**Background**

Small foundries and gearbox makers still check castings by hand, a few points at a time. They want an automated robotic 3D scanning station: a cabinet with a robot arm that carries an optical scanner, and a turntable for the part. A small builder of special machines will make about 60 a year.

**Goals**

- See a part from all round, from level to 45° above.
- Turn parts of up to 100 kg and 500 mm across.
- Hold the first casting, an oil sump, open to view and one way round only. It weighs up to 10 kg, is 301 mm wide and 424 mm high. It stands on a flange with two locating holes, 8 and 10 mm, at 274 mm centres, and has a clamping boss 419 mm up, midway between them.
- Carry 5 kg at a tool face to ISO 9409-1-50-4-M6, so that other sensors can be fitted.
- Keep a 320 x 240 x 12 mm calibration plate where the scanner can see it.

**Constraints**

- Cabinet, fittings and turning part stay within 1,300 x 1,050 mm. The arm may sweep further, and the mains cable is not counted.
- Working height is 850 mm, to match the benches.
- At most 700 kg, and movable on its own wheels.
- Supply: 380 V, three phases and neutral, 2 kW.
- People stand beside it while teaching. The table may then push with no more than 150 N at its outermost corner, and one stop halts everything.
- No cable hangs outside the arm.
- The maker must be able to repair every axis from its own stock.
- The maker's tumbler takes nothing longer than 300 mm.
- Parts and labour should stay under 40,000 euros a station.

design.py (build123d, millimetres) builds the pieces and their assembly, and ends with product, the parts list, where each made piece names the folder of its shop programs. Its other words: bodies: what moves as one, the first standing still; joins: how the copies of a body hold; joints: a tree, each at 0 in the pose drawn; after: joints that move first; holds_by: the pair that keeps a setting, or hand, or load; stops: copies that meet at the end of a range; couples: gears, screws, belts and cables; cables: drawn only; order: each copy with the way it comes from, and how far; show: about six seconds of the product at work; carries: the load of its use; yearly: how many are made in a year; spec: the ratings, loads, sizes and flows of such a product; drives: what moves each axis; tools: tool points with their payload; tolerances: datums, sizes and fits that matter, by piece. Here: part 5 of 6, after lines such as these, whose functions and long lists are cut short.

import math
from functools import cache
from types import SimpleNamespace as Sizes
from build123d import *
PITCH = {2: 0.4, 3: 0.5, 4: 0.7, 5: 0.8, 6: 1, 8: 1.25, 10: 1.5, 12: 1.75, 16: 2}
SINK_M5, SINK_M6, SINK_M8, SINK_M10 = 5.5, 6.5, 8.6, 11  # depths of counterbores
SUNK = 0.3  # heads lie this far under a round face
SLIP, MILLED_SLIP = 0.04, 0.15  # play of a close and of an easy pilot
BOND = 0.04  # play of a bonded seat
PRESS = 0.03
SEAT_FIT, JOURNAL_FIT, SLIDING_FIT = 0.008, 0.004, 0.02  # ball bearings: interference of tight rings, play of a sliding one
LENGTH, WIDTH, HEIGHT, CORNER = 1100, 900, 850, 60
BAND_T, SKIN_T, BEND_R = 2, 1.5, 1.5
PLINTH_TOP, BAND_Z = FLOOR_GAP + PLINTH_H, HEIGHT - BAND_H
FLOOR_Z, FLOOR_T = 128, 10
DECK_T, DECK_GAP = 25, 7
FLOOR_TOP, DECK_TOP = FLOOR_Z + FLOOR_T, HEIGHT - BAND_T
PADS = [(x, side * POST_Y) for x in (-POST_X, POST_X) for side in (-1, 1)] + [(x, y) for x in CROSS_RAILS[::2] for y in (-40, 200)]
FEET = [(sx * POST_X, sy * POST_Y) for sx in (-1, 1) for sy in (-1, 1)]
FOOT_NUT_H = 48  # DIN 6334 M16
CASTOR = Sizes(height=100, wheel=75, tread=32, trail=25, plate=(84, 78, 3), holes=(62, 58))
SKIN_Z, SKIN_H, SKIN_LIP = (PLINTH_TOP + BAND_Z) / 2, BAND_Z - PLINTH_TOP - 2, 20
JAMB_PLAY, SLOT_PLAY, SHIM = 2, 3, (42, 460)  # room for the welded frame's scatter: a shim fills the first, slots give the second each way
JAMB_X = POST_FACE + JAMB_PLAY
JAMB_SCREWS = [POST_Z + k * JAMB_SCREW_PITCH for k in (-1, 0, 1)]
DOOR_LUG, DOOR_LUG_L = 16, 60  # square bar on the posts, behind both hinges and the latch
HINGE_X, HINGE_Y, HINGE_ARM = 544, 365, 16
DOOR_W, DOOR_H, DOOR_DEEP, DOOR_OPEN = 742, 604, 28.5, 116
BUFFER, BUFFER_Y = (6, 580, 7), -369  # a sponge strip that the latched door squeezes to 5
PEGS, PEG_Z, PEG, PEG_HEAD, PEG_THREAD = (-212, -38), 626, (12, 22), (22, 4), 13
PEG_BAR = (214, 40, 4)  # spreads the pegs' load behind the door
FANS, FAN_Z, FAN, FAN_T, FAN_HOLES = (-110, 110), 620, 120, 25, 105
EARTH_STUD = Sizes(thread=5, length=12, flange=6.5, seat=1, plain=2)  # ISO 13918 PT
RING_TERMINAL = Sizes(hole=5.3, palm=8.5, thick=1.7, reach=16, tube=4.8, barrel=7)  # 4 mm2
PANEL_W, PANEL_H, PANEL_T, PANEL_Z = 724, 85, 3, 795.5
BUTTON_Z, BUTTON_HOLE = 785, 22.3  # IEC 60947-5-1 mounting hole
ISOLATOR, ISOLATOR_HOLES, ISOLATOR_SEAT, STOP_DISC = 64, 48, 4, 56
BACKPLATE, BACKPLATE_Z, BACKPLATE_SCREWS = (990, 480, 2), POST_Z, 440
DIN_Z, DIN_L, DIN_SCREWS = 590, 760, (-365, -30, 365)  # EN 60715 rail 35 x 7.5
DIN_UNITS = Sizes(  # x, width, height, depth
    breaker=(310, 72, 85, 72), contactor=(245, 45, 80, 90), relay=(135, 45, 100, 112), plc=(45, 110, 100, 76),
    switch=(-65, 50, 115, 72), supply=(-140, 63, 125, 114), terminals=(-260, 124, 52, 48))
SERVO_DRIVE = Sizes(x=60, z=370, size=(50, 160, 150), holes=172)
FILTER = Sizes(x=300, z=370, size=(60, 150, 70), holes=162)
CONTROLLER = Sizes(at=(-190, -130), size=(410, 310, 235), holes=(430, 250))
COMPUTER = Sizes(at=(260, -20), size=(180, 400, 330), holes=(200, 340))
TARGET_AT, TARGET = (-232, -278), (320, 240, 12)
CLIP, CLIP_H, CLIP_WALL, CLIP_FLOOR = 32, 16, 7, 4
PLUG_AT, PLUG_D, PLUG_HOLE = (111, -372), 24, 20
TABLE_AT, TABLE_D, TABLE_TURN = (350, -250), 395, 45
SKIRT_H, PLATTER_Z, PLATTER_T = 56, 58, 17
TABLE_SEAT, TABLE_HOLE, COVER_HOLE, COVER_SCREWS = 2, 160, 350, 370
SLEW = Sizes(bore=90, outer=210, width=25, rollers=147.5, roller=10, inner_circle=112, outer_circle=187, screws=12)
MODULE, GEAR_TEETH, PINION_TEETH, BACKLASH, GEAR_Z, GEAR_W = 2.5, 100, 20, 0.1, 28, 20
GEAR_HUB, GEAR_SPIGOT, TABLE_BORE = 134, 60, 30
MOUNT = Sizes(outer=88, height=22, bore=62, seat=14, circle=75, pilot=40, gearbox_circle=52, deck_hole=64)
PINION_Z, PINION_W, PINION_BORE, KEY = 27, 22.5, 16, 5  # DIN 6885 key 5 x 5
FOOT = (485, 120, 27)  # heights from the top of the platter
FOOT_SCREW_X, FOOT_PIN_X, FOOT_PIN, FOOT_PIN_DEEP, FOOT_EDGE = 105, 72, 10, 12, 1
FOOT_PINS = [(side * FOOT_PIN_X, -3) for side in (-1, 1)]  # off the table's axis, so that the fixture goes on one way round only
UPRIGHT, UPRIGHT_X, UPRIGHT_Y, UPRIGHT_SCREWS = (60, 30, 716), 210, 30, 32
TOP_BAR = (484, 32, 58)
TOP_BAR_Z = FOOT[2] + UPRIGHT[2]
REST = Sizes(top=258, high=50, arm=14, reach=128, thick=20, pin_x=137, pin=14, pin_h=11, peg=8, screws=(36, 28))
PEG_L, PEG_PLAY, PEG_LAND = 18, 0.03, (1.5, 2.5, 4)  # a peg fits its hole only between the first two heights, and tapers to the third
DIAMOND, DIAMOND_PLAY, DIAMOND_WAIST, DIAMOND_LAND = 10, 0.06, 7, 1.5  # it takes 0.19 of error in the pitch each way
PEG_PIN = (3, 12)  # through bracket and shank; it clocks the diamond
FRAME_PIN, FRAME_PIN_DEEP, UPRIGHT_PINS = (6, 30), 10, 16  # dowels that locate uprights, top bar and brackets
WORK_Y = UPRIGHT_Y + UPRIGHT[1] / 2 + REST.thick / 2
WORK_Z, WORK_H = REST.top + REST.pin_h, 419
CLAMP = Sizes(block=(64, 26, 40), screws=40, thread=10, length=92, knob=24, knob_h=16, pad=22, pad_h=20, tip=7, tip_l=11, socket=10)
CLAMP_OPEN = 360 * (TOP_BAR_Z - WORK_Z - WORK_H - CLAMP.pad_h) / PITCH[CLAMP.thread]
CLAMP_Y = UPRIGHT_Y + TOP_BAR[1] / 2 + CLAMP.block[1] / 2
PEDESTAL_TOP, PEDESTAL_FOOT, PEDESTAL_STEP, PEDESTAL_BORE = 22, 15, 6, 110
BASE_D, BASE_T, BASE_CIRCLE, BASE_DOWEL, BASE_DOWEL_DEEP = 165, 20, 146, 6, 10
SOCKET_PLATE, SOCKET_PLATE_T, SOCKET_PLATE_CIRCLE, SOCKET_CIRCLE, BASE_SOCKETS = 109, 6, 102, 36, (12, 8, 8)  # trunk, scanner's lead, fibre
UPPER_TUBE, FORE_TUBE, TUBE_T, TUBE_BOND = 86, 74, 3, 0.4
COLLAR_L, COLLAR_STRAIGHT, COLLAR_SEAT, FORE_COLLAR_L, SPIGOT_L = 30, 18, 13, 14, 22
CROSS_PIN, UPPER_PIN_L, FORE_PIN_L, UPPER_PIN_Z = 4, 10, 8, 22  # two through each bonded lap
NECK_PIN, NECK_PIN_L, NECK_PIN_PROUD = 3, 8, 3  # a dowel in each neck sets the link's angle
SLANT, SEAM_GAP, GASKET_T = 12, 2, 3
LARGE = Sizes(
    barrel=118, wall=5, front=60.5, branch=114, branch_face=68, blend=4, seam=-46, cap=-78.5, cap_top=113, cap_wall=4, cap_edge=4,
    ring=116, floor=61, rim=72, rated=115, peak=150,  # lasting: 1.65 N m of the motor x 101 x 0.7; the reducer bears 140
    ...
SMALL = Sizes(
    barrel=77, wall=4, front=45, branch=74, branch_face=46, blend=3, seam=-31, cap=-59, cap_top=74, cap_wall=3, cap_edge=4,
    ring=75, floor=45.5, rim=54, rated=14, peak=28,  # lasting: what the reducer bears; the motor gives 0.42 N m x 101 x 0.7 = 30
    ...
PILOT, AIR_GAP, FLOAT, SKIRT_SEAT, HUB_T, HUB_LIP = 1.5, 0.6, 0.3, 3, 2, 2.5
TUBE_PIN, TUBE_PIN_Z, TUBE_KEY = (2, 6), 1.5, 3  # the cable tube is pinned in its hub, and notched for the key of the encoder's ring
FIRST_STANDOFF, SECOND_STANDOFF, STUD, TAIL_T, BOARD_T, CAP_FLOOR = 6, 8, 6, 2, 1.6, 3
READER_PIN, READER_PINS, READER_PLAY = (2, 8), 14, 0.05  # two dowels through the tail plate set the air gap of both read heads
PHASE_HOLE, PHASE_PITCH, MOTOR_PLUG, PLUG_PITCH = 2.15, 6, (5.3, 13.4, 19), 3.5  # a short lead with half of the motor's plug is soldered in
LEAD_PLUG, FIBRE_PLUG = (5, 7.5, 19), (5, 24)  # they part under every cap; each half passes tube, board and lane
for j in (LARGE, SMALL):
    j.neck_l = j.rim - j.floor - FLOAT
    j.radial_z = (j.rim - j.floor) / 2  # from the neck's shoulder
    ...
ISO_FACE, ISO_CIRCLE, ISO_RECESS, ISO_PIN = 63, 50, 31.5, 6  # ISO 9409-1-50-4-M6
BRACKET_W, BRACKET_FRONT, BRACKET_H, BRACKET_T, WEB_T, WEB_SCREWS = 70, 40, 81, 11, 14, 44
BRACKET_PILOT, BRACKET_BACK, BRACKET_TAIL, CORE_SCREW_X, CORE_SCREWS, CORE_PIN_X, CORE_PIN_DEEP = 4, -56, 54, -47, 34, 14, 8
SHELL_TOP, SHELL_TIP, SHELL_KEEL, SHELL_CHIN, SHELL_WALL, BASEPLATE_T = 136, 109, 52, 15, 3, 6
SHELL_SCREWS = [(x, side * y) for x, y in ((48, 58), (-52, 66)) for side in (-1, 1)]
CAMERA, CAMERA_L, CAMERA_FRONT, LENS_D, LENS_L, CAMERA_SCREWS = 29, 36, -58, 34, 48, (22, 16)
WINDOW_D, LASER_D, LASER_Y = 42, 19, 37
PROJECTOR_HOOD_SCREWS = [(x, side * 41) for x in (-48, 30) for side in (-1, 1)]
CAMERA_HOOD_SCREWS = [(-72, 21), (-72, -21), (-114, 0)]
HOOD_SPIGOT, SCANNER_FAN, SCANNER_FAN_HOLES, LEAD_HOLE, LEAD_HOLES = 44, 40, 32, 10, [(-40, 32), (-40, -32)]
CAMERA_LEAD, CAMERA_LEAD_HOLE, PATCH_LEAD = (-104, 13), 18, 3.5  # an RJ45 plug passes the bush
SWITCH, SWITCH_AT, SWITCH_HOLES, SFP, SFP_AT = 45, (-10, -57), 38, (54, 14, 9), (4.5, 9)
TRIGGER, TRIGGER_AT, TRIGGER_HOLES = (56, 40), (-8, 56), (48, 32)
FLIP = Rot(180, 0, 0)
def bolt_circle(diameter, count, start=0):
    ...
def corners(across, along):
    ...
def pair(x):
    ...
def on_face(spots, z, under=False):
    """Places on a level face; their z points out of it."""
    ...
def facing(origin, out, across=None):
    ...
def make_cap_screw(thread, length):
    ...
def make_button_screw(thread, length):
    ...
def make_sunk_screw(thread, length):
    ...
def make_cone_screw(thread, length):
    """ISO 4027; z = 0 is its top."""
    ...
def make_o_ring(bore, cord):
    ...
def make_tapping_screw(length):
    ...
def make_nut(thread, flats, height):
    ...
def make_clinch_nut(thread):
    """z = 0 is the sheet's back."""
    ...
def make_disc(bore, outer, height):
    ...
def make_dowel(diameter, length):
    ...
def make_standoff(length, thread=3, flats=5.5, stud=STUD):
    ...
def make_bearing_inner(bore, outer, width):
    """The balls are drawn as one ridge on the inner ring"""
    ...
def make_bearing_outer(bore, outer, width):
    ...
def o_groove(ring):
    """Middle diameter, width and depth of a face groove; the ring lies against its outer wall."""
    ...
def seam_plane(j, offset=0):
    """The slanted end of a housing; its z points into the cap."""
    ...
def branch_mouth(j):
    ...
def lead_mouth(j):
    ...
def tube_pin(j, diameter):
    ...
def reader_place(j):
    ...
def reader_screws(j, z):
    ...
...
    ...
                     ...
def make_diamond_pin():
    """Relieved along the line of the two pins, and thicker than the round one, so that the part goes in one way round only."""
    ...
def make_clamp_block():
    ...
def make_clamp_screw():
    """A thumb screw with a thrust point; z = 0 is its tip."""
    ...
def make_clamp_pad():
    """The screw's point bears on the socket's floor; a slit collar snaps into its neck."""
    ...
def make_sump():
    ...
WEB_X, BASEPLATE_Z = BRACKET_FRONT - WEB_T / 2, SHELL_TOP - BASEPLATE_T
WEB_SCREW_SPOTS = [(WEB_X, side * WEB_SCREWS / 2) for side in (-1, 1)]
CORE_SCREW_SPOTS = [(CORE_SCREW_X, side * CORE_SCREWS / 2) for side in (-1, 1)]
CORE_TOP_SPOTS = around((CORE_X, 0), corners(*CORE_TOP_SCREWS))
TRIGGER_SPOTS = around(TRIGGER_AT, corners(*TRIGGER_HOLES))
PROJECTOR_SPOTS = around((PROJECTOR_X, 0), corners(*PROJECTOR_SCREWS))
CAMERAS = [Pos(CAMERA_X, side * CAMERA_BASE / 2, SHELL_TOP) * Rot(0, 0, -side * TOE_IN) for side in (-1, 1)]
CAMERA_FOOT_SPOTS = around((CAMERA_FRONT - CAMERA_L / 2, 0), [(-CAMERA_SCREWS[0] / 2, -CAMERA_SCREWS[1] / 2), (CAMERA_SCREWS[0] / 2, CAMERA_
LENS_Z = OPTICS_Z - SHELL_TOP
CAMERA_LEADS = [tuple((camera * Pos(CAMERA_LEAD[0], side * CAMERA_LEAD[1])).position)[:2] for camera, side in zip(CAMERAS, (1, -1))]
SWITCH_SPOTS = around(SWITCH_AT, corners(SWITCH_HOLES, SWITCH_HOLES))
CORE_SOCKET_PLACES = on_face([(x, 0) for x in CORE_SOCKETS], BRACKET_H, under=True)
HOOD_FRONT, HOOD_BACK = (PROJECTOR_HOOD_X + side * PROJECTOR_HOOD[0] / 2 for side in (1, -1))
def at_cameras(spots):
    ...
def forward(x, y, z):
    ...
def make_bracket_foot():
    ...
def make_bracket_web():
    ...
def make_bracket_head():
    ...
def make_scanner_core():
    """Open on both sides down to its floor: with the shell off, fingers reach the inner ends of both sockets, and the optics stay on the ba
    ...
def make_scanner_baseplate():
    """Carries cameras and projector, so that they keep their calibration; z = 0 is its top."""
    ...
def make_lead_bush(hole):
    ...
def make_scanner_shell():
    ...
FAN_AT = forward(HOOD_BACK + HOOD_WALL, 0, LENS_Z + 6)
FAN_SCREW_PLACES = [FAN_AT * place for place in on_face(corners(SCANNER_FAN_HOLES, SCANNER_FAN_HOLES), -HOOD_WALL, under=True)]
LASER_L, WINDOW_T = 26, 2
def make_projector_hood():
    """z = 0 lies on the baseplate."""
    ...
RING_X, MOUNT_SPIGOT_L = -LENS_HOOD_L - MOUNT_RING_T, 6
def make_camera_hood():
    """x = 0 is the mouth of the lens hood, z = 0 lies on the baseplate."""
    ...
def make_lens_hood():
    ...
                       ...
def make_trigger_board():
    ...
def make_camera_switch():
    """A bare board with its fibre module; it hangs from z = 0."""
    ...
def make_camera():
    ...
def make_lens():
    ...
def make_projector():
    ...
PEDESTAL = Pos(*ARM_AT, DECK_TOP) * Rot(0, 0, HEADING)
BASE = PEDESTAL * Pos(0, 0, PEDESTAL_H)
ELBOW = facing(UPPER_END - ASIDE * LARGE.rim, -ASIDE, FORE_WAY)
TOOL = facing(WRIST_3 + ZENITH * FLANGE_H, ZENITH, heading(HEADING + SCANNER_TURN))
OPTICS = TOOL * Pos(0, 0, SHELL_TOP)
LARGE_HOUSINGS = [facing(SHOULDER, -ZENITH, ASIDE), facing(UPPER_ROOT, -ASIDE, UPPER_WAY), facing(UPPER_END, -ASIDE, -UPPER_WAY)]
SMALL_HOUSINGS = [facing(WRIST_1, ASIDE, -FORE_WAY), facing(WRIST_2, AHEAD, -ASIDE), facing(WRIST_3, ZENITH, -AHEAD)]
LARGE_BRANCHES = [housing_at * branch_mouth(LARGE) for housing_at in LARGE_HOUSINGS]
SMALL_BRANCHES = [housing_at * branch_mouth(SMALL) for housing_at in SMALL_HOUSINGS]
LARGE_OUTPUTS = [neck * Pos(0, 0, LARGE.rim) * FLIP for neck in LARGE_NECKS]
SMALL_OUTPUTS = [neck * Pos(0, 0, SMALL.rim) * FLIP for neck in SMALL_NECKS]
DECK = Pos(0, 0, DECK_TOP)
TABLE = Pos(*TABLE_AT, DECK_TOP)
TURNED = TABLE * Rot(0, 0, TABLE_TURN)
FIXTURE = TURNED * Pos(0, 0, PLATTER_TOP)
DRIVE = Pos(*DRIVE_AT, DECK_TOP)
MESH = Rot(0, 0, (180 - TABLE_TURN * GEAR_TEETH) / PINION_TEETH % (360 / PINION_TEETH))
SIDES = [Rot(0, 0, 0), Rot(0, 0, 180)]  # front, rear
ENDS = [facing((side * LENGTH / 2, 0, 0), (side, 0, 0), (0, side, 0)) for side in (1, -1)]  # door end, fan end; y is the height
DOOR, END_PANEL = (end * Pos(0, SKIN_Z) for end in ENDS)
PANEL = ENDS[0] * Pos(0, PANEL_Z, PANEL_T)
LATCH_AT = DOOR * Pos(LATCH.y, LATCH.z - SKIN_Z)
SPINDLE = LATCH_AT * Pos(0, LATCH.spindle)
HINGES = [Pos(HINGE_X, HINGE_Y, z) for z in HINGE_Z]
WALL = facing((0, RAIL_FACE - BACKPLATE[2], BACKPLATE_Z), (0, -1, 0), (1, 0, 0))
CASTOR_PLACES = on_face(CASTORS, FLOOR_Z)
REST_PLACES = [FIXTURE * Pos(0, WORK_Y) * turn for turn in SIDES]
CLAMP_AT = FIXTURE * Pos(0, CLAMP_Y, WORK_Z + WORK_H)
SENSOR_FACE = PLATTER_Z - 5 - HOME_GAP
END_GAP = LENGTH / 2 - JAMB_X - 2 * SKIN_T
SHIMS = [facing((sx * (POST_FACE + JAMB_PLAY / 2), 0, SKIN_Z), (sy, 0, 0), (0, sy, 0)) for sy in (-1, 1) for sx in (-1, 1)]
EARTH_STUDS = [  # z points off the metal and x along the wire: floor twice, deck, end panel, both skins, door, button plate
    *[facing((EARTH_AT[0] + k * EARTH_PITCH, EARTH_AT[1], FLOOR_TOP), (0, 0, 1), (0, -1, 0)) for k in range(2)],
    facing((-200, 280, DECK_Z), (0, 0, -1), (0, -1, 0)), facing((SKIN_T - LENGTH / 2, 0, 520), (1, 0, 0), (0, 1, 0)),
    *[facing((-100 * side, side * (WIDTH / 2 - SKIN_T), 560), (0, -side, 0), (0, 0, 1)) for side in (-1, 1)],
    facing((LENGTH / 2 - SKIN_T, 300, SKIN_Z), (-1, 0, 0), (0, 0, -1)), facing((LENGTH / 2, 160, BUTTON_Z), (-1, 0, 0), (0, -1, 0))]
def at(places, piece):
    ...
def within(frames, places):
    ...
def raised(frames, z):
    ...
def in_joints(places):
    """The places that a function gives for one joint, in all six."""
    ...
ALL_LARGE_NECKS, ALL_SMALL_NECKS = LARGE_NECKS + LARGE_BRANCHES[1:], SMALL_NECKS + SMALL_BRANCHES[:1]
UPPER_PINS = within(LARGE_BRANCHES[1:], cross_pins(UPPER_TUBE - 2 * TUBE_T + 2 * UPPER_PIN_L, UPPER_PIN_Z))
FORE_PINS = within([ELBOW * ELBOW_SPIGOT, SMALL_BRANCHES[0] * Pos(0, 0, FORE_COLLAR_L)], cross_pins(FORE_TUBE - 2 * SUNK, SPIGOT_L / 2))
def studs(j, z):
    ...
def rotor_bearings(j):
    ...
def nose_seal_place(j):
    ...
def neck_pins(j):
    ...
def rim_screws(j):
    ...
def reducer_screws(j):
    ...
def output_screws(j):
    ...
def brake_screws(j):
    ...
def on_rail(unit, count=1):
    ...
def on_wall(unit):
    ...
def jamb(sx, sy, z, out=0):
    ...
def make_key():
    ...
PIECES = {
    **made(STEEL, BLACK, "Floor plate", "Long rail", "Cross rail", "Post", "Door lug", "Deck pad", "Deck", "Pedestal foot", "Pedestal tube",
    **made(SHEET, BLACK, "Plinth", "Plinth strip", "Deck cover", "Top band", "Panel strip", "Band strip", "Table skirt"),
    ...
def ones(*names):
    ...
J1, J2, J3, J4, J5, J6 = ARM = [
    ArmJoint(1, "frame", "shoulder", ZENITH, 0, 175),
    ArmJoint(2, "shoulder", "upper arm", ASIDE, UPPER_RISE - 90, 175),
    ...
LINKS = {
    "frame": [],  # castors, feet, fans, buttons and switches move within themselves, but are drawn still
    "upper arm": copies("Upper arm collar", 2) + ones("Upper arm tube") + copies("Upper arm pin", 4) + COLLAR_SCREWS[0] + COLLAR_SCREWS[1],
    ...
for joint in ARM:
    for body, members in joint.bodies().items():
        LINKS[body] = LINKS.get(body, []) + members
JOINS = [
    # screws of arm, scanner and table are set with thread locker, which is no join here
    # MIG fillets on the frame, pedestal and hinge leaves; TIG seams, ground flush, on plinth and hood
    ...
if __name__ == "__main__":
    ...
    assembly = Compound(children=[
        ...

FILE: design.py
        *at(on_face(FEET, FLOOR_Z - FOOT_NUT_H), make_nut(16, 24, FOOT_NUT_H)),  # Foot nut
        *at(on_face(FEET, FLOOR_Z - FOOT_NUT_H - 8), make_nut(16, 24, 8)),  # Foot lock nut
        *at(on_face(FEET, 0), make_levelling_foot()),  # Levelling foot
        *at(CASTOR_PLACES, make_castor_fork()),  # Castor fork
        *at(within(CASTOR_PLACES, [CASTOR_AXLE]), make_castor_wheel()),  # Castor wheel
        *at(on_face(CASTOR_SCREWS, FLOOR_Z - CASTOR.plate[2], under=True), make_button_screw(8, 12)),  # Castor screw
        DECK * make_deck(),  # Deck-1
        *at(on_face(PADS, DECK_TOP - SINK_M10), make_cap_screw(10, 25)),  # Deck screw
        DECK * make_deck_cover(),  # Deck cover-1
        *at(raised(SIDES, BAND_Z), make_top_band()),  # Top band
        ENDS[0] * Pos(0, BAND_Z) * make_panel_strip(),  # Panel strip-1
        *at(within([ENDS[0] * Pos(0, BAND_Z)], on_face(PANEL_NUT_SPOTS, -BAND_T, under=True)), make_clinch_nut(3)),  # Panel nut
        ENDS[1] * Pos(0, BAND_Z) * make_band_strip(),  # Band strip-1
        TABLE * Pos(0, 0, BAND_T) * make_table_skirt(),  # Table skirt-1
        *at(on_face(HOOD_SCREWS, HEIGHT), make_disc(5.3, 10, 0.6)),  # Cover washer
        *at(on_face(HOOD_SCREWS, HEIGHT + 0.6), make_button_screw(5, 12)),  # Cover screw
        Pos(*PLUG_AT, HEIGHT) * make_hole_plug(),  # Deck plug-1
        *at([Pos(*spot, HEIGHT) * Rot(0, 0, angle) for spot, angle in zip(around(TARGET_AT, corners(*TARGET[:2])), (0, -90, 90, 180))], make_target_clip()),  # Target clip
        *at(on_face(CLIP_SCREWS, HEIGHT + CLIP_FLOOR - SUNK), make_sunk_screw(5, 16)),  # Clip screw
        Pos(*TARGET_AT, HEIGHT + CLIP_FLOOR) * make_target(),  # Calibration target-1

        *at(raised(SIDES, SKIN_Z), make_side_skin()),  # Side skin
        *at(SHIMS, make_jamb_shim()),  # Jamb shim
        *at([jamb(1, side, z) for side in (-1, 1) for z in JAMB_SCREWS], make_button_screw(5, 10)),  # Jamb screw
        *at([jamb(-1, side, z) for side in (-1, 1) for z in JAMB_SCREWS], make_standoff(END_GAP, 5, 8, 10)),  # Panel standoff
        END_PANEL * make_end_panel(),  # End panel-1
        *at(within([END_PANEL], on_face(END_PANEL_SCREWS, 0)), make_button_screw(5, 8)),  # End panel screw
        *at(within([END_PANEL], on_face(FAN_SPOTS, -SKIN_T, under=True)), make_fan(FAN, FAN_T, FAN_HOLES, 4)),  # Cabinet fan
        *at(within([END_PANEL], on_face(FAN_SCREWS, 0)), make_button_screw(4, 35)),  # Cabinet fan screw
        *at(within([END_PANEL], on_face(FAN_SCREWS, -SKIN_T - FAN_T, under=True)), make_nut(4, 7, 3.2)),  # Cabinet fan nut
        END_PANEL * Pos(*GLAND_SPOT) * make_gland(),  # Mains gland-1
        END_PANEL * Pos(*GLAND_SPOT, -SKIN_T) * FLIP * make_nut(20, 26, 5),  # Gland nut-1
        DOOR * make_door(),  # Door-1
        *at(within([DOOR], [Pos(y, PEG_Z - SKIN_Z) for y in PEGS]), make_door_peg()),  # Door peg
        DOOR * Pos(sum(PEGS) / 2, PEG_Z - SKIN_Z, -SKIN_T) * make_peg_bar(),  # Peg bar-1
        *at(within([DOOR], on_face([(y, PEG_Z - SKIN_Z) for y in PEGS], -SKIN_T - PEG_BAR[2], under=True)), make_button_screw(5, 16)),  # Peg screw
        *at(HINGES, make_hinge_arm()),  # Hinge arm
        *at(HINGES, make_hinge_leaf()),  # Hinge leaf
        *at(within(HINGES, hinge_screws(HINGE_SEAT - SKIN_T - JAMB_PLAY - DOOR_LUG)), make_button_screw(5, 25)),  # Hinge screw
        facing((JAMB_X + SKIN_T, BUFFER_Y, SKIN_Z), (1, 0, 0), (0, 1, 0)) * make_door_buffer(),  # Door buffer-1
        LATCH_AT * make_latch_body(),  # Latch body-1
        *at(within([LATCH_AT], latch_screws(-SKIN_T)), make_button_screw(4, 6)),  # Latch screw
        SPINDLE * make_latch_handle(),  # Latch handle-1
        SPINDLE * Pos(0, 0, LATCH_BACK) * make_latch_cam(),  # Latch cam-1
        SPINDLE * Pos(0, 0, LATCH_BACK - CAM_T) * FLIP * make_button_screw(6, 8),  # Cam screw-1

        PANEL * make_button_plate(),  # Button plate-1
        *at(within([PANEL], on_face(PANEL_SCREW_SPOTS, 0)), make_button_screw(3, 8)),  # Button plate screw
        *at(within([PANEL], on_face(BUTTON_SPOTS, 0)), make_operator_body()),  # Button body
        PANEL * Pos(*BUTTON_SPOTS[0]) * make_button_cap(),  # White button-1
        *at(within([PANEL], on_face(BUTTON_SPOTS[1::3], 0)), make_button_cap()),  # Green button
        PANEL * Pos(*BUTTON_SPOTS[2]) * make_button_cap(),  # Red button-1
        PANEL * Pos(*BUTTON_SPOTS[3]) * make_button_cap(),  # Yellow button-1
        PANEL * Pos(*STOP_SPOT) * make_disc(BUTTON_HOLE, STOP_DISC, 1),  # Stop disc-1
        PANEL * Pos(*STOP_SPOT, 1) * make_operator_body(),  # Emergency stop body-1
        PANEL * Pos(*STOP_SPOT, 1) * make_stop_mushroom(),  # Emergency stop head-1

        PANEL * Pos(*SELECTOR_SPOT) * make_operator_body(),  # Selector body-1
        PANEL * Pos(*SELECTOR_SPOT) * make_selector_knob(),  # Selector knob-1
        PANEL * Pos(*KEY_SPOT) * make_operator_body(),  # Key switch body-1
        PANEL * Pos(*KEY_SPOT) * make_key(),  # Key switch barrel-1
        END_PANEL * Pos(*SERVICE_SPOTS[0]) * make_operator_body(),  # Network socket-1
        END_PANEL * Pos(*SERVICE_SPOTS[1]) * make_operator_body(),  # USB socket-1
        END_PANEL * Pos(*SERVICE_SPOTS[2]) * make_operator_body(),  # Monitor socket-1
        END_PANEL * Pos(*SERVICE_SPOTS[3]) * make_operator_body(),  # Pendant socket-1
        END_PANEL * Pos(*SERVICE_SPOTS[4]) * make_operator_body(),  # Guard socket-1
        *at(within([PANEL], on_face(OPERATOR_SPOTS, -PANEL_T, under=True)) + within([END_PANEL], on_face(SERVICE_SPOTS, -SKIN_T, under=True)), make_nut(BARREL, 26, 6)),  # Operator nut
        PANEL * Pos(*ISOLATOR_SPOT, -PANEL_T) * make_isolator_switch(),  # Isolator-1
        PANEL * Pos(*ISOLATOR_SPOT) * make_isolator_plate(),  # Isolator plate-1
        PANEL * Pos(*ISOLATOR_SPOT) * make_isolator_handle(),  # Isolator handle-1
        *at(within([PANEL], on_face(ISOLATOR_SCREWS, ISOLATOR_SEAT)), make_button_screw(4, 12)),  # Isolator screw

        WALL * make_backplate(),  # Backplate-1
        *at(within([WALL], on_face(BACKPLATE_SCREW_SPOTS, 0)), make_button_screw(5, 8)),  # Backplate screw
        *at(within([WALL], on_face(DIN_SCREW_SPOTS + WALL_UNIT_SCREWS, -BACKPLATE[2], under=True)), make_clinch_nut(4)),  # Backplate nut
        WALL * Pos(0, DIN_Z - BACKPLATE_Z) * make_din_rail(),  # DIN rail-1
        *at(within([WALL], on_face(DIN_SCREW_SPOTS, 1) + on_face(WALL_UNIT_SCREWS, 3)), make_button_screw(4, 8)),  # Switchgear screw
        *at(on_rail(DIN_UNITS.breaker), make_din_unit(DIN_UNITS.breaker)),  # Circuit breaker
        *at(on_rail(DIN_UNITS.contactor, 2), make_din_unit(DIN_UNITS.contactor)),  # Contactor
        *at(on_rail(DIN_UNITS.relay), make_din_unit(DIN_UNITS.relay)),  # Safety relay
        *at(on_rail(DIN_UNITS.plc), make_din_unit(DIN_UNITS.plc)),  # PLC
        *at(on_rail(DIN_UNITS.switch), make_din_unit(DIN_UNITS.switch)),  # Ethernet switch
        *at(on_rail(DIN_UNITS.supply), make_din_unit(DIN_UNITS.supply)),  # Control supply
        *at(on_rail(DIN_UNITS.terminals), make_din_unit(DIN_UNITS.terminals)),  # Terminal row
        on_wall(SERVO_DRIVE) * make_wall_unit(SERVO_DRIVE),  # Table servo drive-1
        on_wall(FILTER) * make_wall_unit(FILTER),  # Mains filter-1
        Pos(*CONTROLLER.at, FLOOR_TOP) * make_floor_unit(CONTROLLER),  # Arm controller-1
        Pos(*COMPUTER.at, FLOOR_TOP) * make_floor_unit(COMPUTER),  # Computer-1
        *at(on_face(UNIT_SCREWS, FLOOR_TOP + 3), make_button_screw(6, 10)),  # Unit screw
        *at(EARTH_STUDS[:-1], make_earth_stud()),  # Earth stud
        EARTH_STUDS[-1] * make_earth_stud(),  # Panel earth stud-1
        *at(raised(EARTH_STUDS, EARTH_STUD.seat), make_ring_terminal()),  # Earth terminal
        *at(raised(EARTH_STUDS, EARTH_STUD.seat + RING_TERMINAL.thick), make_flange_nut()),  # Earth nut

        TABLE * Pos(0, 0, -TABLE_SEAT) * make_slew_outer(),  # Table bearing outer ring-1
        TURNED * Pos(0, 0, -TABLE_SEAT) * make_slew_inner(),  # Table bearing inner ring-1
        *at(within([DECK], on_face(SLEW_SCREWS, SLEW_TOP - SINK_M8)), make_cap_screw(8, 35)),  # Table bearing screw
        DRIVE * make_drive_mount(),  # Drive mount-1
        *at(within([DECK], on_face(MOUNT_SCREWS, MOUNT.height)), make_button_screw(5, 30)),  # Drive mount screw
        DRIVE * make_gear_motor(),  # Table motor-1
        DRIVE * MESH * make_gear_motor_shaft(),  # Table motor shaft-1
        *at(within([DRIVE], on_face(bolt_circle(MOUNT.gearbox_circle, 4), MOUNT.height - 2)), make_cap_screw(5, 14)),  # Table motor screw
        DRIVE * MESH * Pos(0, 0, PINION_Z) * make_pinion(),  # Pinion-1
        DRIVE * Pos(0, 0, PINION_Z + PINION_W) * make_disc(5.5, 20, 2),  # Pinion washer-1
        DRIVE * Pos(0, 0, PINION_Z + PINION_W + 2) * make_button_screw(5, 12),  # Pinion screw-1
        TURNED * make_table_gear(),  # Table gear-1
        FIXTURE * make_platter(),  # Platter-1
        *at(within([FIXTURE], on_face(bolt_circle(SLEW.inner_circle, SLEW.screws), -SINK_M8)), make_cap_screw(8, 65)),  # Platter screw
        FIXTURE * Pos(*FLAG_SPOT, -PLATTER_T) * FLIP * make_cap_screw(5, 14),  # Home flag screw-1
        DECK * Pos(*HOME_AT, SENSOR_FACE) * make_home_sensor(),  # Home sensor-1
        *at([DECK * Pos(*HOME_AT, z) for z in (0, -DECK_T - 4)], make_nut(12, 17, 4)),  # Sensor nut

        FIXTURE * make_fixture_foot(),  # Fixture foot-1
        *at(within([FIXTURE], on_face(FOOT_PINS, -FOOT_PIN_DEEP)), make_dowel(FOOT_PIN, 55)),  # Fixture dowel
        *at(within([FIXTURE], on_face(pair(FOOT_SCREW_X), FOOT[2] - SINK_M8)), make_cap_screw(8, 35)),  # Fixture screw
        *at(within([FIXTURE], [Pos(x, UPRIGHT_Y, FOOT[2]) for x, _ in pair(UPRIGHT_X)]), make_upright()),  # Upright
        *at(within([FIXTURE], on_face([(x, UPRIGHT_Y) for x in UPRIGHT_SCREW_X], SINK_M8, under=True)), make_cap_screw(8, 35)),  # Upright screw
        *at(within([FIXTURE], on_face(FOOT_DOWELS, FOOT[2] + FRAME_PIN_DEEP, under=True) + on_face(around((0, UPRIGHT_Y), pair(UPRIGHT_X)), TOP_BAR_Z - FRAME_PIN_DEEP)), make_dowel(*FRAME_PIN)),  # Upright dowel
        FIXTURE * Pos(0, UPRIGHT_Y, TOP_BAR_Z) * make_top_bar(),  # Top bar-1
        *at(within([FIXTURE], on_face([(x, UPRIGHT_Y) for x in UPRIGHT_SCREW_X], TOP_BAR_Z + TOP_BAR[2] - SINK_M8)), make_cap_screw(8, 65)),  # Top bar screw
        *at(within(REST_PLACES, [Rot(90, 0, 0)]), make_rest_bracket()),  # Rest bracket
        REST_PLACES[0] * Pos(REST.pin_x, 0, REST.top) * make_rest_pin(),  # Rest pin-1
        REST_PLACES[1] * Pos(REST.pin_x, 0, REST.top) * make_diamond_pin(),  # Diamond pin-1
        *at(within([FIXTURE], [facing((x + dx, WORK_Y + REST.thick / 2, z), (0, 1, 0)) for x, _ in pair(UPRIGHT_X) for dx, z in REST_SCREWS]), make_cap_screw(6, 30)),  # Rest screw
        *at(within([FIXTURE], [facing((x + dx, WORK_Y - REST.thick / 2 - FRAME_PIN_DEEP, z), (0, 1, 0)) for x, _ in pair(UPRIGHT_X) for dx, z in REST_DOWELS]), make_dowel(*FRAME_PIN)),  # Rest dowel
        *at(within(REST_PLACES, [facing((REST.reach, 0, REST.top - REST.arm / 2), (1, 0, 0))]), make_dowel(*PEG_PIN)),  # Peg cross pin
        FIXTURE * Pos(0, CLAMP_Y, TOP_BAR_Z) * make_clamp_block(),  # Clamp block-1
        *at(within([FIXTURE], [facing((x, CLAMP_Y + CLAMP.block[1] / 2, TOP_BAR_Z + CLAMP_SCREW_Z), (0, 1, 0)) for x, _ in pair(CLAMP.screws / 2)]), make_cap_screw(6, 35)),  # Clamp block screw
        CLAMP_AT * Pos(0, 0, CLAMP.pad_h - CLAMP.socket) * make_clamp_screw(),  # Clamp screw-1
        CLAMP_AT * make_clamp_pad(),  # Clamp pad-1
        FIXTURE * Pos(0, WORK_Y, WORK_Z) * make_sump(),  # Sump-1

        PEDESTAL * make_pedestal_foot(),  # Pedestal foot-1
        PEDESTAL * Pos(0, 0, PEDESTAL_STEP) * make_pedestal_tube(),  # Pedestal tube-1
        BASE * FLIP * make_pedestal_top(),  # Pedestal top-1
        *at(on_face(PEDESTAL_SCREWS, DECK_TOP + PEDESTAL_FOOT), make_cap_screw(10, 30)),  # Pedestal screw
        *at(within([BASE], base_dowels(-BASE_DOWEL_DEEP)), make_dowel(BASE_DOWEL, 20)),  # Base dowel
        BASE * make_arm_base(),  # Arm base-1
        *at(within([BASE], on_face(bolt_circle(BASE_CIRCLE, 4), BASE_T - 2)), make_cap_screw(8, 35)),  # Base screw
        BASE * make_socket_plate(),  # Socket plate-1
        *at(within([BASE], socket_plate_screws(-SOCKET_PLATE_T)), make_button_screw(3, 12)),  # Socket plate screw
        BASE * BASE_SOCKET_PLACES[0] * make_socket(BASE_SOCKETS[0]),  # Trunk socket-1
        *at([BASE * BASE_SOCKET_PLACES[1], TOOL * CORE_SOCKET_PLACES[0]], make_socket(BASE_SOCKETS[1])),  # Scanner socket
        *at([BASE * BASE_SOCKET_PLACES[2], TOOL * CORE_SOCKET_PLACES[1]], make_socket(BASE_SOCKETS[2])),  # Fibre socket

        *at(LARGE_HOUSINGS, make_large_housing()),  # Large housing
        *at(LARGE_HOUSINGS, make_large_motor_case()),  # Large motor case
        *at(within(LARGE_HOUSINGS, [lead_mouth(LARGE)]), make_lead_sleeve(LARGE)),  # Large lead sleeve
        *at(LARGE_HOUSINGS, make_stator(LARGE)),  # Large stator
        *at(LARGE_HOUSINGS, make_windings(LARGE)),  # Large windings
        *at(LARGE_HOUSINGS, make_rotor(LARGE)),  # Large rotor
        *at(LARGE_HOUSINGS, make_large_rotor_shaft()),  # Large rotor shaft
        *at(within(LARGE_HOUSINGS, rotor_bearings(LARGE)), make_bearing_outer(*LARGE.bearing)),  # Large rotor bearing outer ring
        *at(within(LARGE_HOUSINGS, rotor_bearings(LARGE)), make_bearing_inner(*LARGE.bearing)),  # Large rotor bearing inner ring
        *at(raised(LARGE_HOUSINGS, LARGE.spring_seat), make_wave_washer(LARGE)),  # Large wave washer
        *at(LARGE_HOUSINGS, make_large_bearing_plate()),  # Large bearing plate
        *at(raised(LARGE_HOUSINGS, LARGE.front_bearing - LARGE.snap[0]), make_snap_ring(LARGE, LARGE.grooves[0], in_bore=True)),  # Large bore ring
        *at(raised(LARGE_HOUSINGS, LARGE.bearing_end), make_snap_ring(LARGE, LARGE.grooves[1])),  # Large shaft ring
        *at(raised(LARGE_HOUSINGS, LARGE.wave_top), make_snap_ring(LARGE, LARGE.grooves[2])),  # Large nose ring
        *at(raised(LARGE_HOUSINGS, LARGE.seal_z), make_lip_seal(*LARGE.seal)),  # Large shaft seal
        *at(raised(LARGE_HOUSINGS, LARGE.hat - o_groove(LARGE.hat_ring)[2] / 2), make_o_ring(*LARGE.hat_ring)),  # Large hat O-ring
        *at(raised(LARGE_OUTPUTS, LARGE.spline_top + o_groove(LARGE.spline_ring)[2] / 2), make_o_ring(*LARGE.spline_ring)),  # Large spline O-ring
        *at(LARGE_HOUSINGS, make_wave_generator(LARGE)),  # Large wave generator
        *at(LARGE_HOUSINGS, make_flexspline(LARGE)),  # Large flexspline
        *at(LARGE_OUTPUTS, make_circular_spline(LARGE)),  # Large circular spline
        *at(LARGE_HOUSINGS, make_output_bearing_outer(LARGE)),  # Large output bearing outer ring
        *at(LARGE_OUTPUTS, make_output_bearing_inner(LARGE)),  # Large output bearing inner ring
        *at(within(LARGE_HOUSINGS, reducer_screws(LARGE)), make_cap_screw(LARGE.bolt, LARGE.bolt_l)),  # Large reducer screw
        *at(LARGE_OUTPUTS, make_large_output_flange()),  # Large output flange
        *at(within(raised(LARGE_HOUSINGS, LARGE.out_seal_z + LARGE.out_seal[2]), [FLIP]), make_lip_seal(*LARGE.out_seal)),  # Large output seal
        *at(within(LARGE_OUTPUTS, [nose_seal_place(LARGE)]), make_lip_seal(*LARGE.nose_seal)),  # Large nose seal
        *at(LARGE_OUTPUTS, make_large_tube_hub()),  # Large tube hub
        *at(within(LARGE_OUTPUTS, output_screws(LARGE)), make_cap_screw(LARGE.bolt, LARGE.out_l)),  # Large output screw
        *at(LARGE_OUTPUTS, make_large_cable_tube()),  # Large cable tube
        *at(LARGE_HOUSINGS, make_brake(LARGE)),  # Large brake
        *at(LARGE_HOUSINGS, make_brake_disc(LARGE)),  # Large brake disc
        *at(within(LARGE_HOUSINGS, brake_screws(LARGE)), make_cap_screw(3, LARGE.brake_l)),  # Large brake screw
        *at(LARGE_HOUSINGS, make_motor_encoder_ring(LARGE)),  # Large motor encoder ring
        *at(LARGE_OUTPUTS, make_output_encoder_ring(LARGE)),  # Large output encoder ring
        *at(LARGE_HOUSINGS, make_large_tail_plate()),  # Large tail plate
        *at(raised(LARGE_HOUSINGS, LARGE.tail - LARGE.tail_bearing[2]), make_bearing_outer(*LARGE.tail_bearing)),  # Large tail bearing outer ring
        *at(raised(LARGE_OUTPUTS, LARGE.tail - LARGE.tail_bearing[2]), make_bearing_inner(*LARGE.tail_bearing)),  # Large tail bearing inner ring
        *at(within(raised(LARGE_HOUSINGS, LARGE.board_z), [FLIP]), make_large_drive_board()),  # Large drive board
        *at(raised(LARGE_HOUSINGS, LARGE.board_z - BOARD_T - 0.5), make_large_grommet()),  # Large grommet
        *at(raised(LARGE_HOUSINGS, LARGE.case_back - 6), make_cable_tie(LARGE)),  # Large cable tie
        *at(within(LARGE_HOUSINGS, studs(LARGE, LARGE.board_z - BOARD_T)), make_standoff(LARGE.last_standoff)),  # Large cap standoff
        *at(within(LARGE_HOUSINGS, [seam_plane(LARGE, (SEAM_GAP - GASKET_T) / 2).location]), make_large_gasket()),  # Large gasket
        *at(LARGE_HOUSINGS, make_large_cap()),  # Large cap
        *at(within(ALL_LARGE_NECKS, rim_screws(LARGE)), make_cone_screw(LARGE.radial, LARGE.radial_l)),  # Large rim screw

        *at(SMALL_HOUSINGS, make_small_housing()),  # Small housing
        *at(SMALL_HOUSINGS, make_small_motor_case()),  # Small motor case
        *at(within(SMALL_HOUSINGS, [lead_mouth(SMALL)]), make_lead_sleeve(SMALL)),  # Small lead sleeve
        *at(SMALL_HOUSINGS, make_stator(SMALL)),  # Small stator
        *at(SMALL_HOUSINGS, make_windings(SMALL)),  # Small windings
        *at(SMALL_HOUSINGS, make_rotor(SMALL)),  # Small rotor
        *at(SMALL_HOUSINGS, make_small_rotor_shaft()),  # Small rotor shaft
        *at(within(SMALL_HOUSINGS, rotor_bearings(SMALL)), make_bearing_outer(*SMALL.bearing)),  # Small rotor bearing outer ring
        *at(within(SMALL_HOUSINGS, rotor_bearings(SMALL)), make_bearing_inner(*SMALL.bearing)),  # Small rotor bearing inner ring
        *at(raised(SMALL_HOUSINGS, SMALL.spring_seat), make_wave_washer(SMALL)),  # Small wave washer
        *at(SMALL_HOUSINGS, make_small_bearing_plate()),  # Small bearing plate
        *at(raised(SMALL_HOUSINGS, SMALL.front_bearing - SMALL.snap[0]), make_snap_ring(SMALL, SMALL.grooves[0], in_bore=True)),  # Small bore ring
        *at(raised(SMALL_HOUSINGS, SMALL.bearing_end), make_snap_ring(SMALL, SMALL.grooves[1])),  # Small shaft ring
        *at(raised(SMALL_HOUSINGS, SMALL.wave_top), make_snap_ring(SMALL, SMALL.grooves[2])),  # Small nose ring
        *at(raised(SMALL_HOUSINGS, SMALL.seal_z), make_lip_seal(*SMALL.seal)),  # Small shaft seal
        *at(raised(SMALL_HOUSINGS, SMALL.hat - o_groove(SMALL.hat_ring)[2] / 2), make_o_ring(*SMALL.hat_ring)),  # Small hat O-ring
        *at(raised(SMALL_OUTPUTS, SMALL.spline_top + o_groove(SMALL.spline_ring)[2] / 2), make_o_ring(*SMALL.spline_ring)),  # Small spline O-ring
        *at(SMALL_HOUSINGS, make_wave_generator(SMALL)),  # Small wave generator
        *at(SMALL_HOUSINGS, make_flexspline(SMALL)),  # Small flexspline
        *at(SMALL_OUTPUTS, make_circular_spline(SMALL)),  # Small circular spline
        *at(SMALL_HOUSINGS, make_output_bearing_outer(SMALL)),  # Small output bearing outer ring
        *at(SMALL_OUTPUTS, make_output_bearing_inner(SMALL)),  # Small output bearing inner ring
        *at(within(SMALL_HOUSINGS, reducer_screws(SMALL)), make_cap_screw(SMALL.bolt, SMALL.bolt_l)),  # Small reducer screw
        *at(SMALL_OUTPUTS, make_small_output_flange()),  # Small output flange
        *at(within(raised(SMALL_HOUSINGS, SMALL.out_seal_z + SMALL.out_seal[2]), [FLIP]), make_lip_seal(*SMALL.out_seal)),  # Small output seal
        *at(within(SMALL_OUTPUTS, [nose_seal_place(SMALL)]), make_lip_seal(*SMALL.nose_seal)),  # Small nose seal
        *at(SMALL_OUTPUTS, make_small_tube_hub()),  # Small tube hub
        *at(within(SMALL_OUTPUTS, output_screws(SMALL)), make_cap_screw(SMALL.bolt, SMALL.out_l)),  # Small output screw
        *at(SMALL_OUTPUTS, make_small_cable_tube()),  # Small cable tube
        *at(SMALL_HOUSINGS, make_brake(SMALL)),  # Small brake
        *at(SMALL_HOUSINGS, make_brake_disc(SMALL)),  # Small brake disc
        *at(within(SMALL_HOUSINGS, brake_screws(SMALL)), make_cap_screw(3, SMALL.brake_l)),  # Small brake screw
        *at(SMALL_HOUSINGS, make_motor_encoder_ring(SMALL)),  # Small motor encoder ring
        *at(SMALL_OUTPUTS, make_output_encoder_ring(SMALL)),  # Small output encoder ring
        *at(SMALL_HOUSINGS, make_small_tail_plate()),  # Small tail plate
        *at(raised(SMALL_HOUSINGS, SMALL.tail - SMALL.tail_bearing[2]), make_bearing_outer(*SMALL.tail_bearing)),  # Small tail bearing outer ring
        *at(raised(SMALL_OUTPUTS, SMALL.tail - SMALL.tail_bearing[2]), make_bearing_inner(*SMALL.tail_bearing)),  # Small tail bearing inner ring
        *at(within(raised(SMALL_HOUSINGS, SMALL.board_z), [FLIP]), make_small_drive_board()),  # Small drive board
        *at(raised(SMALL_HOUSINGS, SMALL.board_z - BOARD_T - 0.5), make_small_grommet()),  # Small grommet
        *at(raised(SMALL_HOUSINGS, SMALL.case_back - 6), make_cable_tie(SMALL)),  # Small cable tie
        *at(within(SMALL_HOUSINGS, studs(SMALL, SMALL.board_z - BOARD_T)), make_standoff(SMALL.last_standoff)),  # Small cap standoff
        *at(within(SMALL_HOUSINGS, [seam_plane(SMALL, (SEAM_GAP - GASKET_T) / 2).location]), make_small_gasket()),  # Small gasket
        *at(SMALL_HOUSINGS, make_small_cap()),  # Small cap
        *at(within(ALL_SMALL_NECKS, rim_screws(SMALL)), make_cone_screw(SMALL.radial, SMALL.radial_l)),  # Small rim screw

        *at(in_joints(lambda j: studs(j, j.brake_back)), make_standoff(FIRST_STANDOFF)),  # Brake standoff
        *at(in_joints(lambda j: studs(j, j.tail - TAIL_T)), make_standoff(SECOND_STANDOFF)),  # Board standoff
        *at(in_joints(lambda j: [reader_place(j)]), make_motor_reader()),  # Motor encoder reader
        *at(in_joints(lambda j: [reader_place(j) * Pos(0, 0, -TAIL_T) * FLIP]), make_output_reader()),  # Output encoder reader
        *at(in_joints(lambda j: within(reader_screws(j, READER_SINK - TAIL_T - OUTPUT_READER_H), [FLIP])), make_cap_screw(2, 10)),  # Reader screw
        *at(in_joints(lambda j: reader_pins(j, -(TAIL_T + READER_PIN[1]) / 2)), make_dowel(*READER_PIN)),  # Reader dowel
        *at([joint.output * tube_pin(joint.j, joint.j.tube[1] + 2 * FLOAT) for joint in ARM], make_dowel(*TUBE_PIN)),  # Tube pin
        *at(in_joints(lambda j: [motor_plug_place(j)]), make_plug(*MOTOR_PLUG)),  # Motor plug
        *at(in_joints(lambda j: [lane_plug_place(j, "lead")]), make_plug(*LEAD_PLUG)),  # Lead plug
        *at(in_joints(lambda j: [lane_plug_place(j, "fibre")]), make_fibre_plug()),  # Fibre plug
        *at(within(ALL_LARGE_NECKS, neck_pins(LARGE)) + within(ALL_SMALL_NECKS, neck_pins(SMALL)), make_dowel(NECK_PIN, NECK_PIN_L)),  # Neck dowel
        *at(in_joints(lambda j: studs(j, j.cap_seat - CAP_FLOOR)), make_button_screw(3, 8)),  # Cap screw

        *at(LARGE_BRANCHES[1:], make_upper_collar()),  # Upper arm collar
        LARGE_BRANCHES[1] * Pos(0, 0, COLLAR_SEAT) * make_upper_tube(),  # Upper arm tube-1
        *at(raised(UPPER_PINS, -UPPER_PIN_L), make_dowel(CROSS_PIN, UPPER_PIN_L)),  # Upper arm pin
        *at(raised(FORE_PINS, -FORE_PIN_L), make_dowel(CROSS_PIN, FORE_PIN_L)),  # Forearm pin
        ELBOW * make_elbow(),  # Elbow-1
        SMALL_BRANCHES[0] * make_forearm_collar(),  # Forearm collar-1
        SMALL_BRANCHES[0] * Pos(0, 0, FORE_COLLAR_L) * make_forearm_tube(),  # Forearm tube-1
        TOOL * make_tool_flange(),  # Tool flange-1
        TOOL * TOOL_SOCKET * make_socket(8),  # Tool socket-1

        TOOL * Pos(-ISO_CIRCLE / 2, 0, -7) * make_dowel(ISO_PIN, 16),  # Flange dowel-1
        TOOL * make_bracket_foot(),  # Bracket foot-1
        *at(within([TOOL], on_face(bolt_circle(ISO_CIRCLE, 4, 45), BRACKET_T - SINK_M6)), make_cap_screw(6, 12)),  # Flange screw
        TOOL * Pos(WEB_X, 0, BRACKET_T) * make_bracket_web(),  # Bracket web-1
        TOOL * Pos(0, 0, BRACKET_H - BRACKET_T) * make_bracket_head(),  # Bracket head-1
        *at(within([TOOL], on_face(WEB_SCREW_SPOTS, SINK_M5, under=True) + on_face(WEB_SCREW_SPOTS, BRACKET_H - SINK_M5)), make_cap_screw(5, 16)),  # Web screw
        TOOL * Pos(CORE_PIN_X, 0, BRACKET_H - CORE_PIN_DEEP) * make_dowel(ISO_PIN, 16),  # Scanner dowel-1
        TOOL * make_scanner_core(),  # Scanner core-1
        *at(within([TOOL], on_face(CORE_SCREW_SPOTS, BRACKET_H - BRACKET_T, under=True)), make_cap_screw(6, 20)),  # Scanner screw
        OPTICS * make_scanner_baseplate(),  # Scanner baseplate-1
        *at(within([OPTICS], on_face(LEAD_HOLES, -BASEPLATE_T, under=True)), make_lead_bush(LEAD_HOLE)),  # Lead bush
        *at(within([OPTICS], on_face(CAMERA_LEADS, -BASEPLATE_T, under=True)), make_lead_bush(CAMERA_LEAD_HOLE)),  # Camera bush
        *at(within([OPTICS], on_face(CORE_TOP_SPOTS, -SUNK)), make_sunk_screw(5, 16)),  # Core screw
        TOOL * make_scanner_shell(),  # Scanner shell-1
        *at(within([OPTICS], on_face(SHELL_SCREWS, 0)), make_tapping_screw(16)),  # Shell screw
        OPTICS * make_projector(),  # Projector-1
        *at(within([OPTICS], on_face(PROJECTOR_SPOTS, 3)), make_cap_screw(3, 8)),  # Projector screw
        OPTICS * make_projector_hood(),  # Projector hood-1

        OPTICS * forward(HOOD_FRONT - WINDOW_T - 0.5, 0, LENS_Z) * make_disc(0, WINDOW_D, WINDOW_T),  # Projector window-1
        *at(within([OPTICS], [forward(HOOD_FRONT - LASER_L, y, LENS_Z) for y in (-LASER_Y, LASER_Y)]), make_dowel(LASER_D, LASER_L)),  # Aiming laser
        OPTICS * FAN_AT * make_fan(SCANNER_FAN, 10, SCANNER_FAN_HOLES, 3),  # Scanner fan-1
        *at(within([OPTICS], FAN_SCREW_PLACES), make_button_screw(3, 16)),  # Scanner fan screw
        *at(within([OPTICS * FAN_AT], on_face(corners(SCANNER_FAN_HOLES, SCANNER_FAN_HOLES), 10)), make_nut(3, 5.5, 2.4)),  # Scanner fan nut
        *at(within([TOOL], CAMERAS), make_camera()),  # Camera
        *at(within([OPTICS], on_face(at_cameras(CAMERA_FOOT_SPOTS), -BASEPLATE_T, under=True)), make_cap_screw(3, 12)),  # Camera screw
        *at(within(within([TOOL], CAMERAS), [forward(CAMERA_FRONT, 0, LENS_Z)]), make_lens()),  # Lens
        *at(within([TOOL], CAMERAS), make_camera_hood()),  # Camera hood
        *at(within(within([TOOL], CAMERAS), [forward(RING_X, 0, LENS_Z)]), make_hood_mount()),  # Hood mount
        *at(within(within([TOOL], CAMERAS), [forward(0, 0, LENS_Z)]), make_lens_hood()),  # Lens hood
        *at(within([OPTICS], on_face(PROJECTOR_HOOD_SCREWS + at_cameras(CAMERA_HOOD_SCREWS), -BASEPLATE_T, under=True)), make_tapping_screw(16)),  # Hood screw
        *at(within([OPTICS], on_face(TRIGGER_SPOTS, -BASEPLATE_T, under=True)), make_standoff(FIRST_STANDOFF)),  # Trigger standoff
        OPTICS * Pos(*TRIGGER_AT, -BASEPLATE_T - FIRST_STANDOFF) * FLIP * make_trigger_board(),  # Trigger board-1
        *at(within([OPTICS], on_face(TRIGGER_SPOTS, -BASEPLATE_T - FIRST_STANDOFF - BOARD_T, under=True)), make_button_screw(3, 6)),  # Trigger board screw
        *at(within([OPTICS], on_face(SWITCH_SPOTS, -BASEPLATE_T, under=True)), make_standoff(FIRST_STANDOFF)),  # Switch standoff
        OPTICS * Pos(*SWITCH_AT, -BASEPLATE_T - FIRST_STANDOFF) * make_camera_switch(),  # Camera switch-1
        *at(within([OPTICS], on_face(SWITCH_SPOTS, -BASEPLATE_T - FIRST_STANDOFF - BOARD_T, under=True)), make_button_screw(3, 6)),  # Switch screw
    ])


def held_to(*fits, datum=None, lengths=(), others=()):
    """Round faces, each (diameter, z, ISO 286 band), and flat ones, each (diameter, z), that are held closer than the rest; lengths count from the datum face.
    others are features that do not lie about the z axis."""
    features = [{"at": [0, diameter / 2, z], "size": band} for diameter, z, band in fits] + [{"at": [0, diameter / 2, z], "place": 0.05} for diameter, z in lengths]
    return {"general": "ISO 2768-mK", **({"datums": [[0, datum[0] / 2, datum[1]]]} if datum else {}), "features": features + list(others)}


def neck_fit(j, mouth):
    return {"at": list((mouth * Pos(0, (j.cup - SLIP) / 2, j.radial_z)).position), "size": "js7"}


def dowel_holes(places, diameter, position=0.03):
    """Each place lies on a hole's axis."""
    return [{"at": list(place.position), "d": diameter, "size": "H7", "position": position} for place in places]


TOLERANCES = {
    "Arm base": held_to(others=[neck_fit(LARGE, Pos(0, 0, BASE_H))]),
    "Upper arm collar": held_to((LARGE.cup, LARGE.radial_z, "H7"), (UPPER_TUBE + TUBE_BOND, COLLAR_L - 2, "H9")),
    "Elbow": held_to(others=[neck_fit(LARGE, ELBOW_NECK), {"at": list((ELBOW_SPIGOT * Pos(0, SPIGOT_D / 2, 3)).position), "size": "h9"}]),
    "Forearm collar": held_to((SMALL.cup, SMALL.radial_z, "H7"), (SPIGOT_D, FORE_COLLAR_L + 3, "h9")),
    "Tool flange": held_to((ISO_RECESS, -3, "H7"), others=[neck_fit(SMALL, Pos(0, 0, -TOOL_H) * FLIP)]),
    "Bracket foot": held_to((ISO_RECESS - SLIP, -BRACKET_PILOT / 2, "js7")),
    "Platter": held_to((TABLE_BORE, -5, "H7"), (GEAR_SPIGOT, PLATTER_SEAT / 2 - PLATTER_T, "H7")),
    "Table gear": held_to((SLEW.bore - SLIP, SLEW_TOP - 2, "js7"), (GEAR_SPIGOT - SLIP, PLATTER_Z + 2, "js7")),
    "Pinion": held_to((PINION_BORE, PINION_W / 2, "H7")),
    "Drive mount": held_to((MOUNT.pilot, MOUNT.height - 3, "H7")),
    "Deck": held_to(others=[{"at": [TABLE_AT[0], TABLE_AT[1] + (SLEW.outer + MILLED_SLIP) / 2, -TABLE_SEAT / 2], "size": "JS9"}]),
    "Rest bracket": held_to(others=[{"at": [REST.pin_x, REST.top - 3, REST.peg / 2], "size": "H7"}]),
    **{name: held_to((REST.peg + PRESS, -3, "js6"), (land, REST.pin_h + sum(PEG_LAND[:2]) / 2, band))
       for name, land, band in (("Rest pin", REST.peg - PEG_PLAY, "js6"), ("Diamond pin", DIAMOND - DIAMOND_PLAY, "js8"))},
    "together": [["Upper arm collar", "Upper arm tube"], ["Elbow", "Forearm tube"], ["Forearm collar", "Forearm tube"], ["Fixture foot", "Upright"], ["Rest bracket", "Upright"],
                 ["Large tube hub", "Large cable tube"], ["Small tube hub", "Small cable tube"]]}
for size, j in (("Large", LARGE), ("Small", SMALL)):
    TOLERANCES |= {
        f"{size} housing": held_to((j.case, j.shelf - 3, "H7"), (j.out_seal[1], j.front - 3, "H8"), (j.bore, j.out_seal_z - 2, "H10"), others=[neck_fit(j, branch_mouth(j))]),
        f"{size} motor case": held_to((j.sliding_seat, j.case_floor - 2, "JS7"), (j.stator + 0.05, j.stack_z + 5, "JS7"), (j.skirt - SLIP, j.case_face + 0.4, "js7"),
                                      (j.skirt - SLIP, j.case_back + 1.5, "js7"), (j.case - MILLED_SLIP, j.shelf - 3, "js8"),
                                      datum=(j.case + 4, j.case_face), lengths=[(j.bearing[1] - 2, j.spring_seat)]),
        f"{size} bearing plate": held_to((j.bearing_seat, j.front_bearing + 2, "JS7"), (j.skirt, j.case_face + 1, "JS7"), (j.hat_bore - SLIP, j.hat + 0.5, "js7"), (j.seal[1], j.seal_z + 2, "H8"),
                                         datum=(j.case + 4, j.case_face), lengths=[(j.bearing[1] - 1.5, j.bearing_end), (j.grooves[0] - 0.4, j.front_bearing - j.groove)]),
        f"{size} rotor shaft": held_to((j.end, j.spline + 1, "js6"), (j.end, j.tail + 3, "js6"), (j.journal, j.case_floor - 2, "js5"), (j.journal, j.front_bearing + 2, "js5"),
                                       (j.rotor_bore - BOND, j.stack_z + 5, "js7"), (j.nose_seal[0], j.nose - 1.5, "h9"), datum=(j.abutment - 1, j.front_bearing),
                                       lengths=[(j.abutment - 1, j.case_floor), (j.grooves[1] + 0.4, j.bearing_end + j.groove)]),
        f"{size} tail plate": held_to((j.tail_bearing[1] - SEAT_FIT, j.tail - 2, "JS7"), (j.skirt, j.case_back, "JS7"), others=dowel_holes(reader_pins(j, -TAIL_T / 2), READER_PIN[0], 0.04)),
        f"{size} output flange": held_to((j.nose_seal[1], j.floor - 2, "H7"), (j.spline_d, j.plug + 1.5, "H7"), (j.out_seal[0], j.plug + 2, "h9"), (j.cup, j.floor + j.radial_z, "H7")),
        f"{size} tube hub": held_to((j.tail_bearing[0], j.floor + 2, "H6"), (j.nose_seal[1] - SLIP, j.floor - 0.6, "js7")),
        f"{size} cable tube": held_to((j.tail_bearing[0] - SLIDING_FIT, j.tail - 2, "js6"), (j.tail_bearing[0] + PRESS, j.floor + 2, "js6"))}

product = {
    "name": "Robotic 3D scanning station",
    "yearly": 60,
    "pieces": PIECES,
    "bodies": LINKS,
    "joins": JOINS,
    "tolerances": TOLERANCES,
    "joints": [
        *[hinge for joint in ARM for hinge in joint.hinges()],  # no hard stops; the controller also keeps the arm off itself and the cabinet
        {"name": "table", "type": "hinge", "on": "frame", "moves": "table", "at": list(TABLE.position), "axis": [0, 0, 1]},
        {"name": "pinion", "type": "hinge", "on": "frame", "moves": "pinion", "at": list(DRIVE.position), "axis": [0, 0, 1]},
        {"name": "clamp", "type": "screw", "on": "table", "moves": "clamp", "at": list(CLAMP_AT.position), "axis": [0, 0, 1], "pitch": PITCH[CLAMP.thread],
         "range": [0, CLAMP_OPEN], "holds_by": ones("Clamp screw", "Clamp block")},
        {"name": "door", "type": "hinge", "on": "frame", "moves": "door", "at": [HINGE_X, HINGE_Y, SKIN_Z], "axis": [0, 0, 1], "range": [0, DOOR_OPEN],
         "after": {"latch": 90}, "holds_by": ["Latch cam-1", "Door lug-3"]},
        {"name": "latch", "type": "hinge", "on": "door", "moves": "latch", "at": list(SPINDLE.position), "axis": [1, 0, 0], "range": [0, 90],
         "holds_by": ones("Latch handle", "Latch body")},  # its stops, catch and lock lie inside the bought latch
    ],
    "stops": [
        {"joint": "door", "at": 0, "between": ones("Door", "Door buffer")},
        {"joint": "door", "at": DOOR_OPEN, "between": ["Door-1", "Side skin-2"]},
        {"joint": "clamp", "at": 0, "between": ones("Clamp pad", "Sump")},
        {"joint": "clamp", "at": CLAMP_OPEN, "between": ones("Clamp pad", "Clamp block")},
    ],
    "couples": [
        *[joint.couple() for joint in ARM],
        {"follows": "pinion", "drive": "table", "ratio": -GEAR_TEETH / PINION_TEETH, "between": ones("Pinion", "Table gear")},  # greased, under the skirt
    ],
    "drives": [
        *[joint.drive() for joint in ARM],
        {"joint": "table", "by": ones("Table motor", "Table motor shaft"), "rated": 60, "peak": 120, "speed": 50, "brake": True},
    ],
    "tools": [
        {"on": "Tool flange-1", "at": list(TOOL.position), "payload_kg": 5},  # the scanner is part of this rating, not under it
        {"on": "Platter-1", "at": list(FIXTURE.position), "payload_kg": 100},
    ],
    "carries": [{"on": ["Platter-1"], "newtons": 1000}],
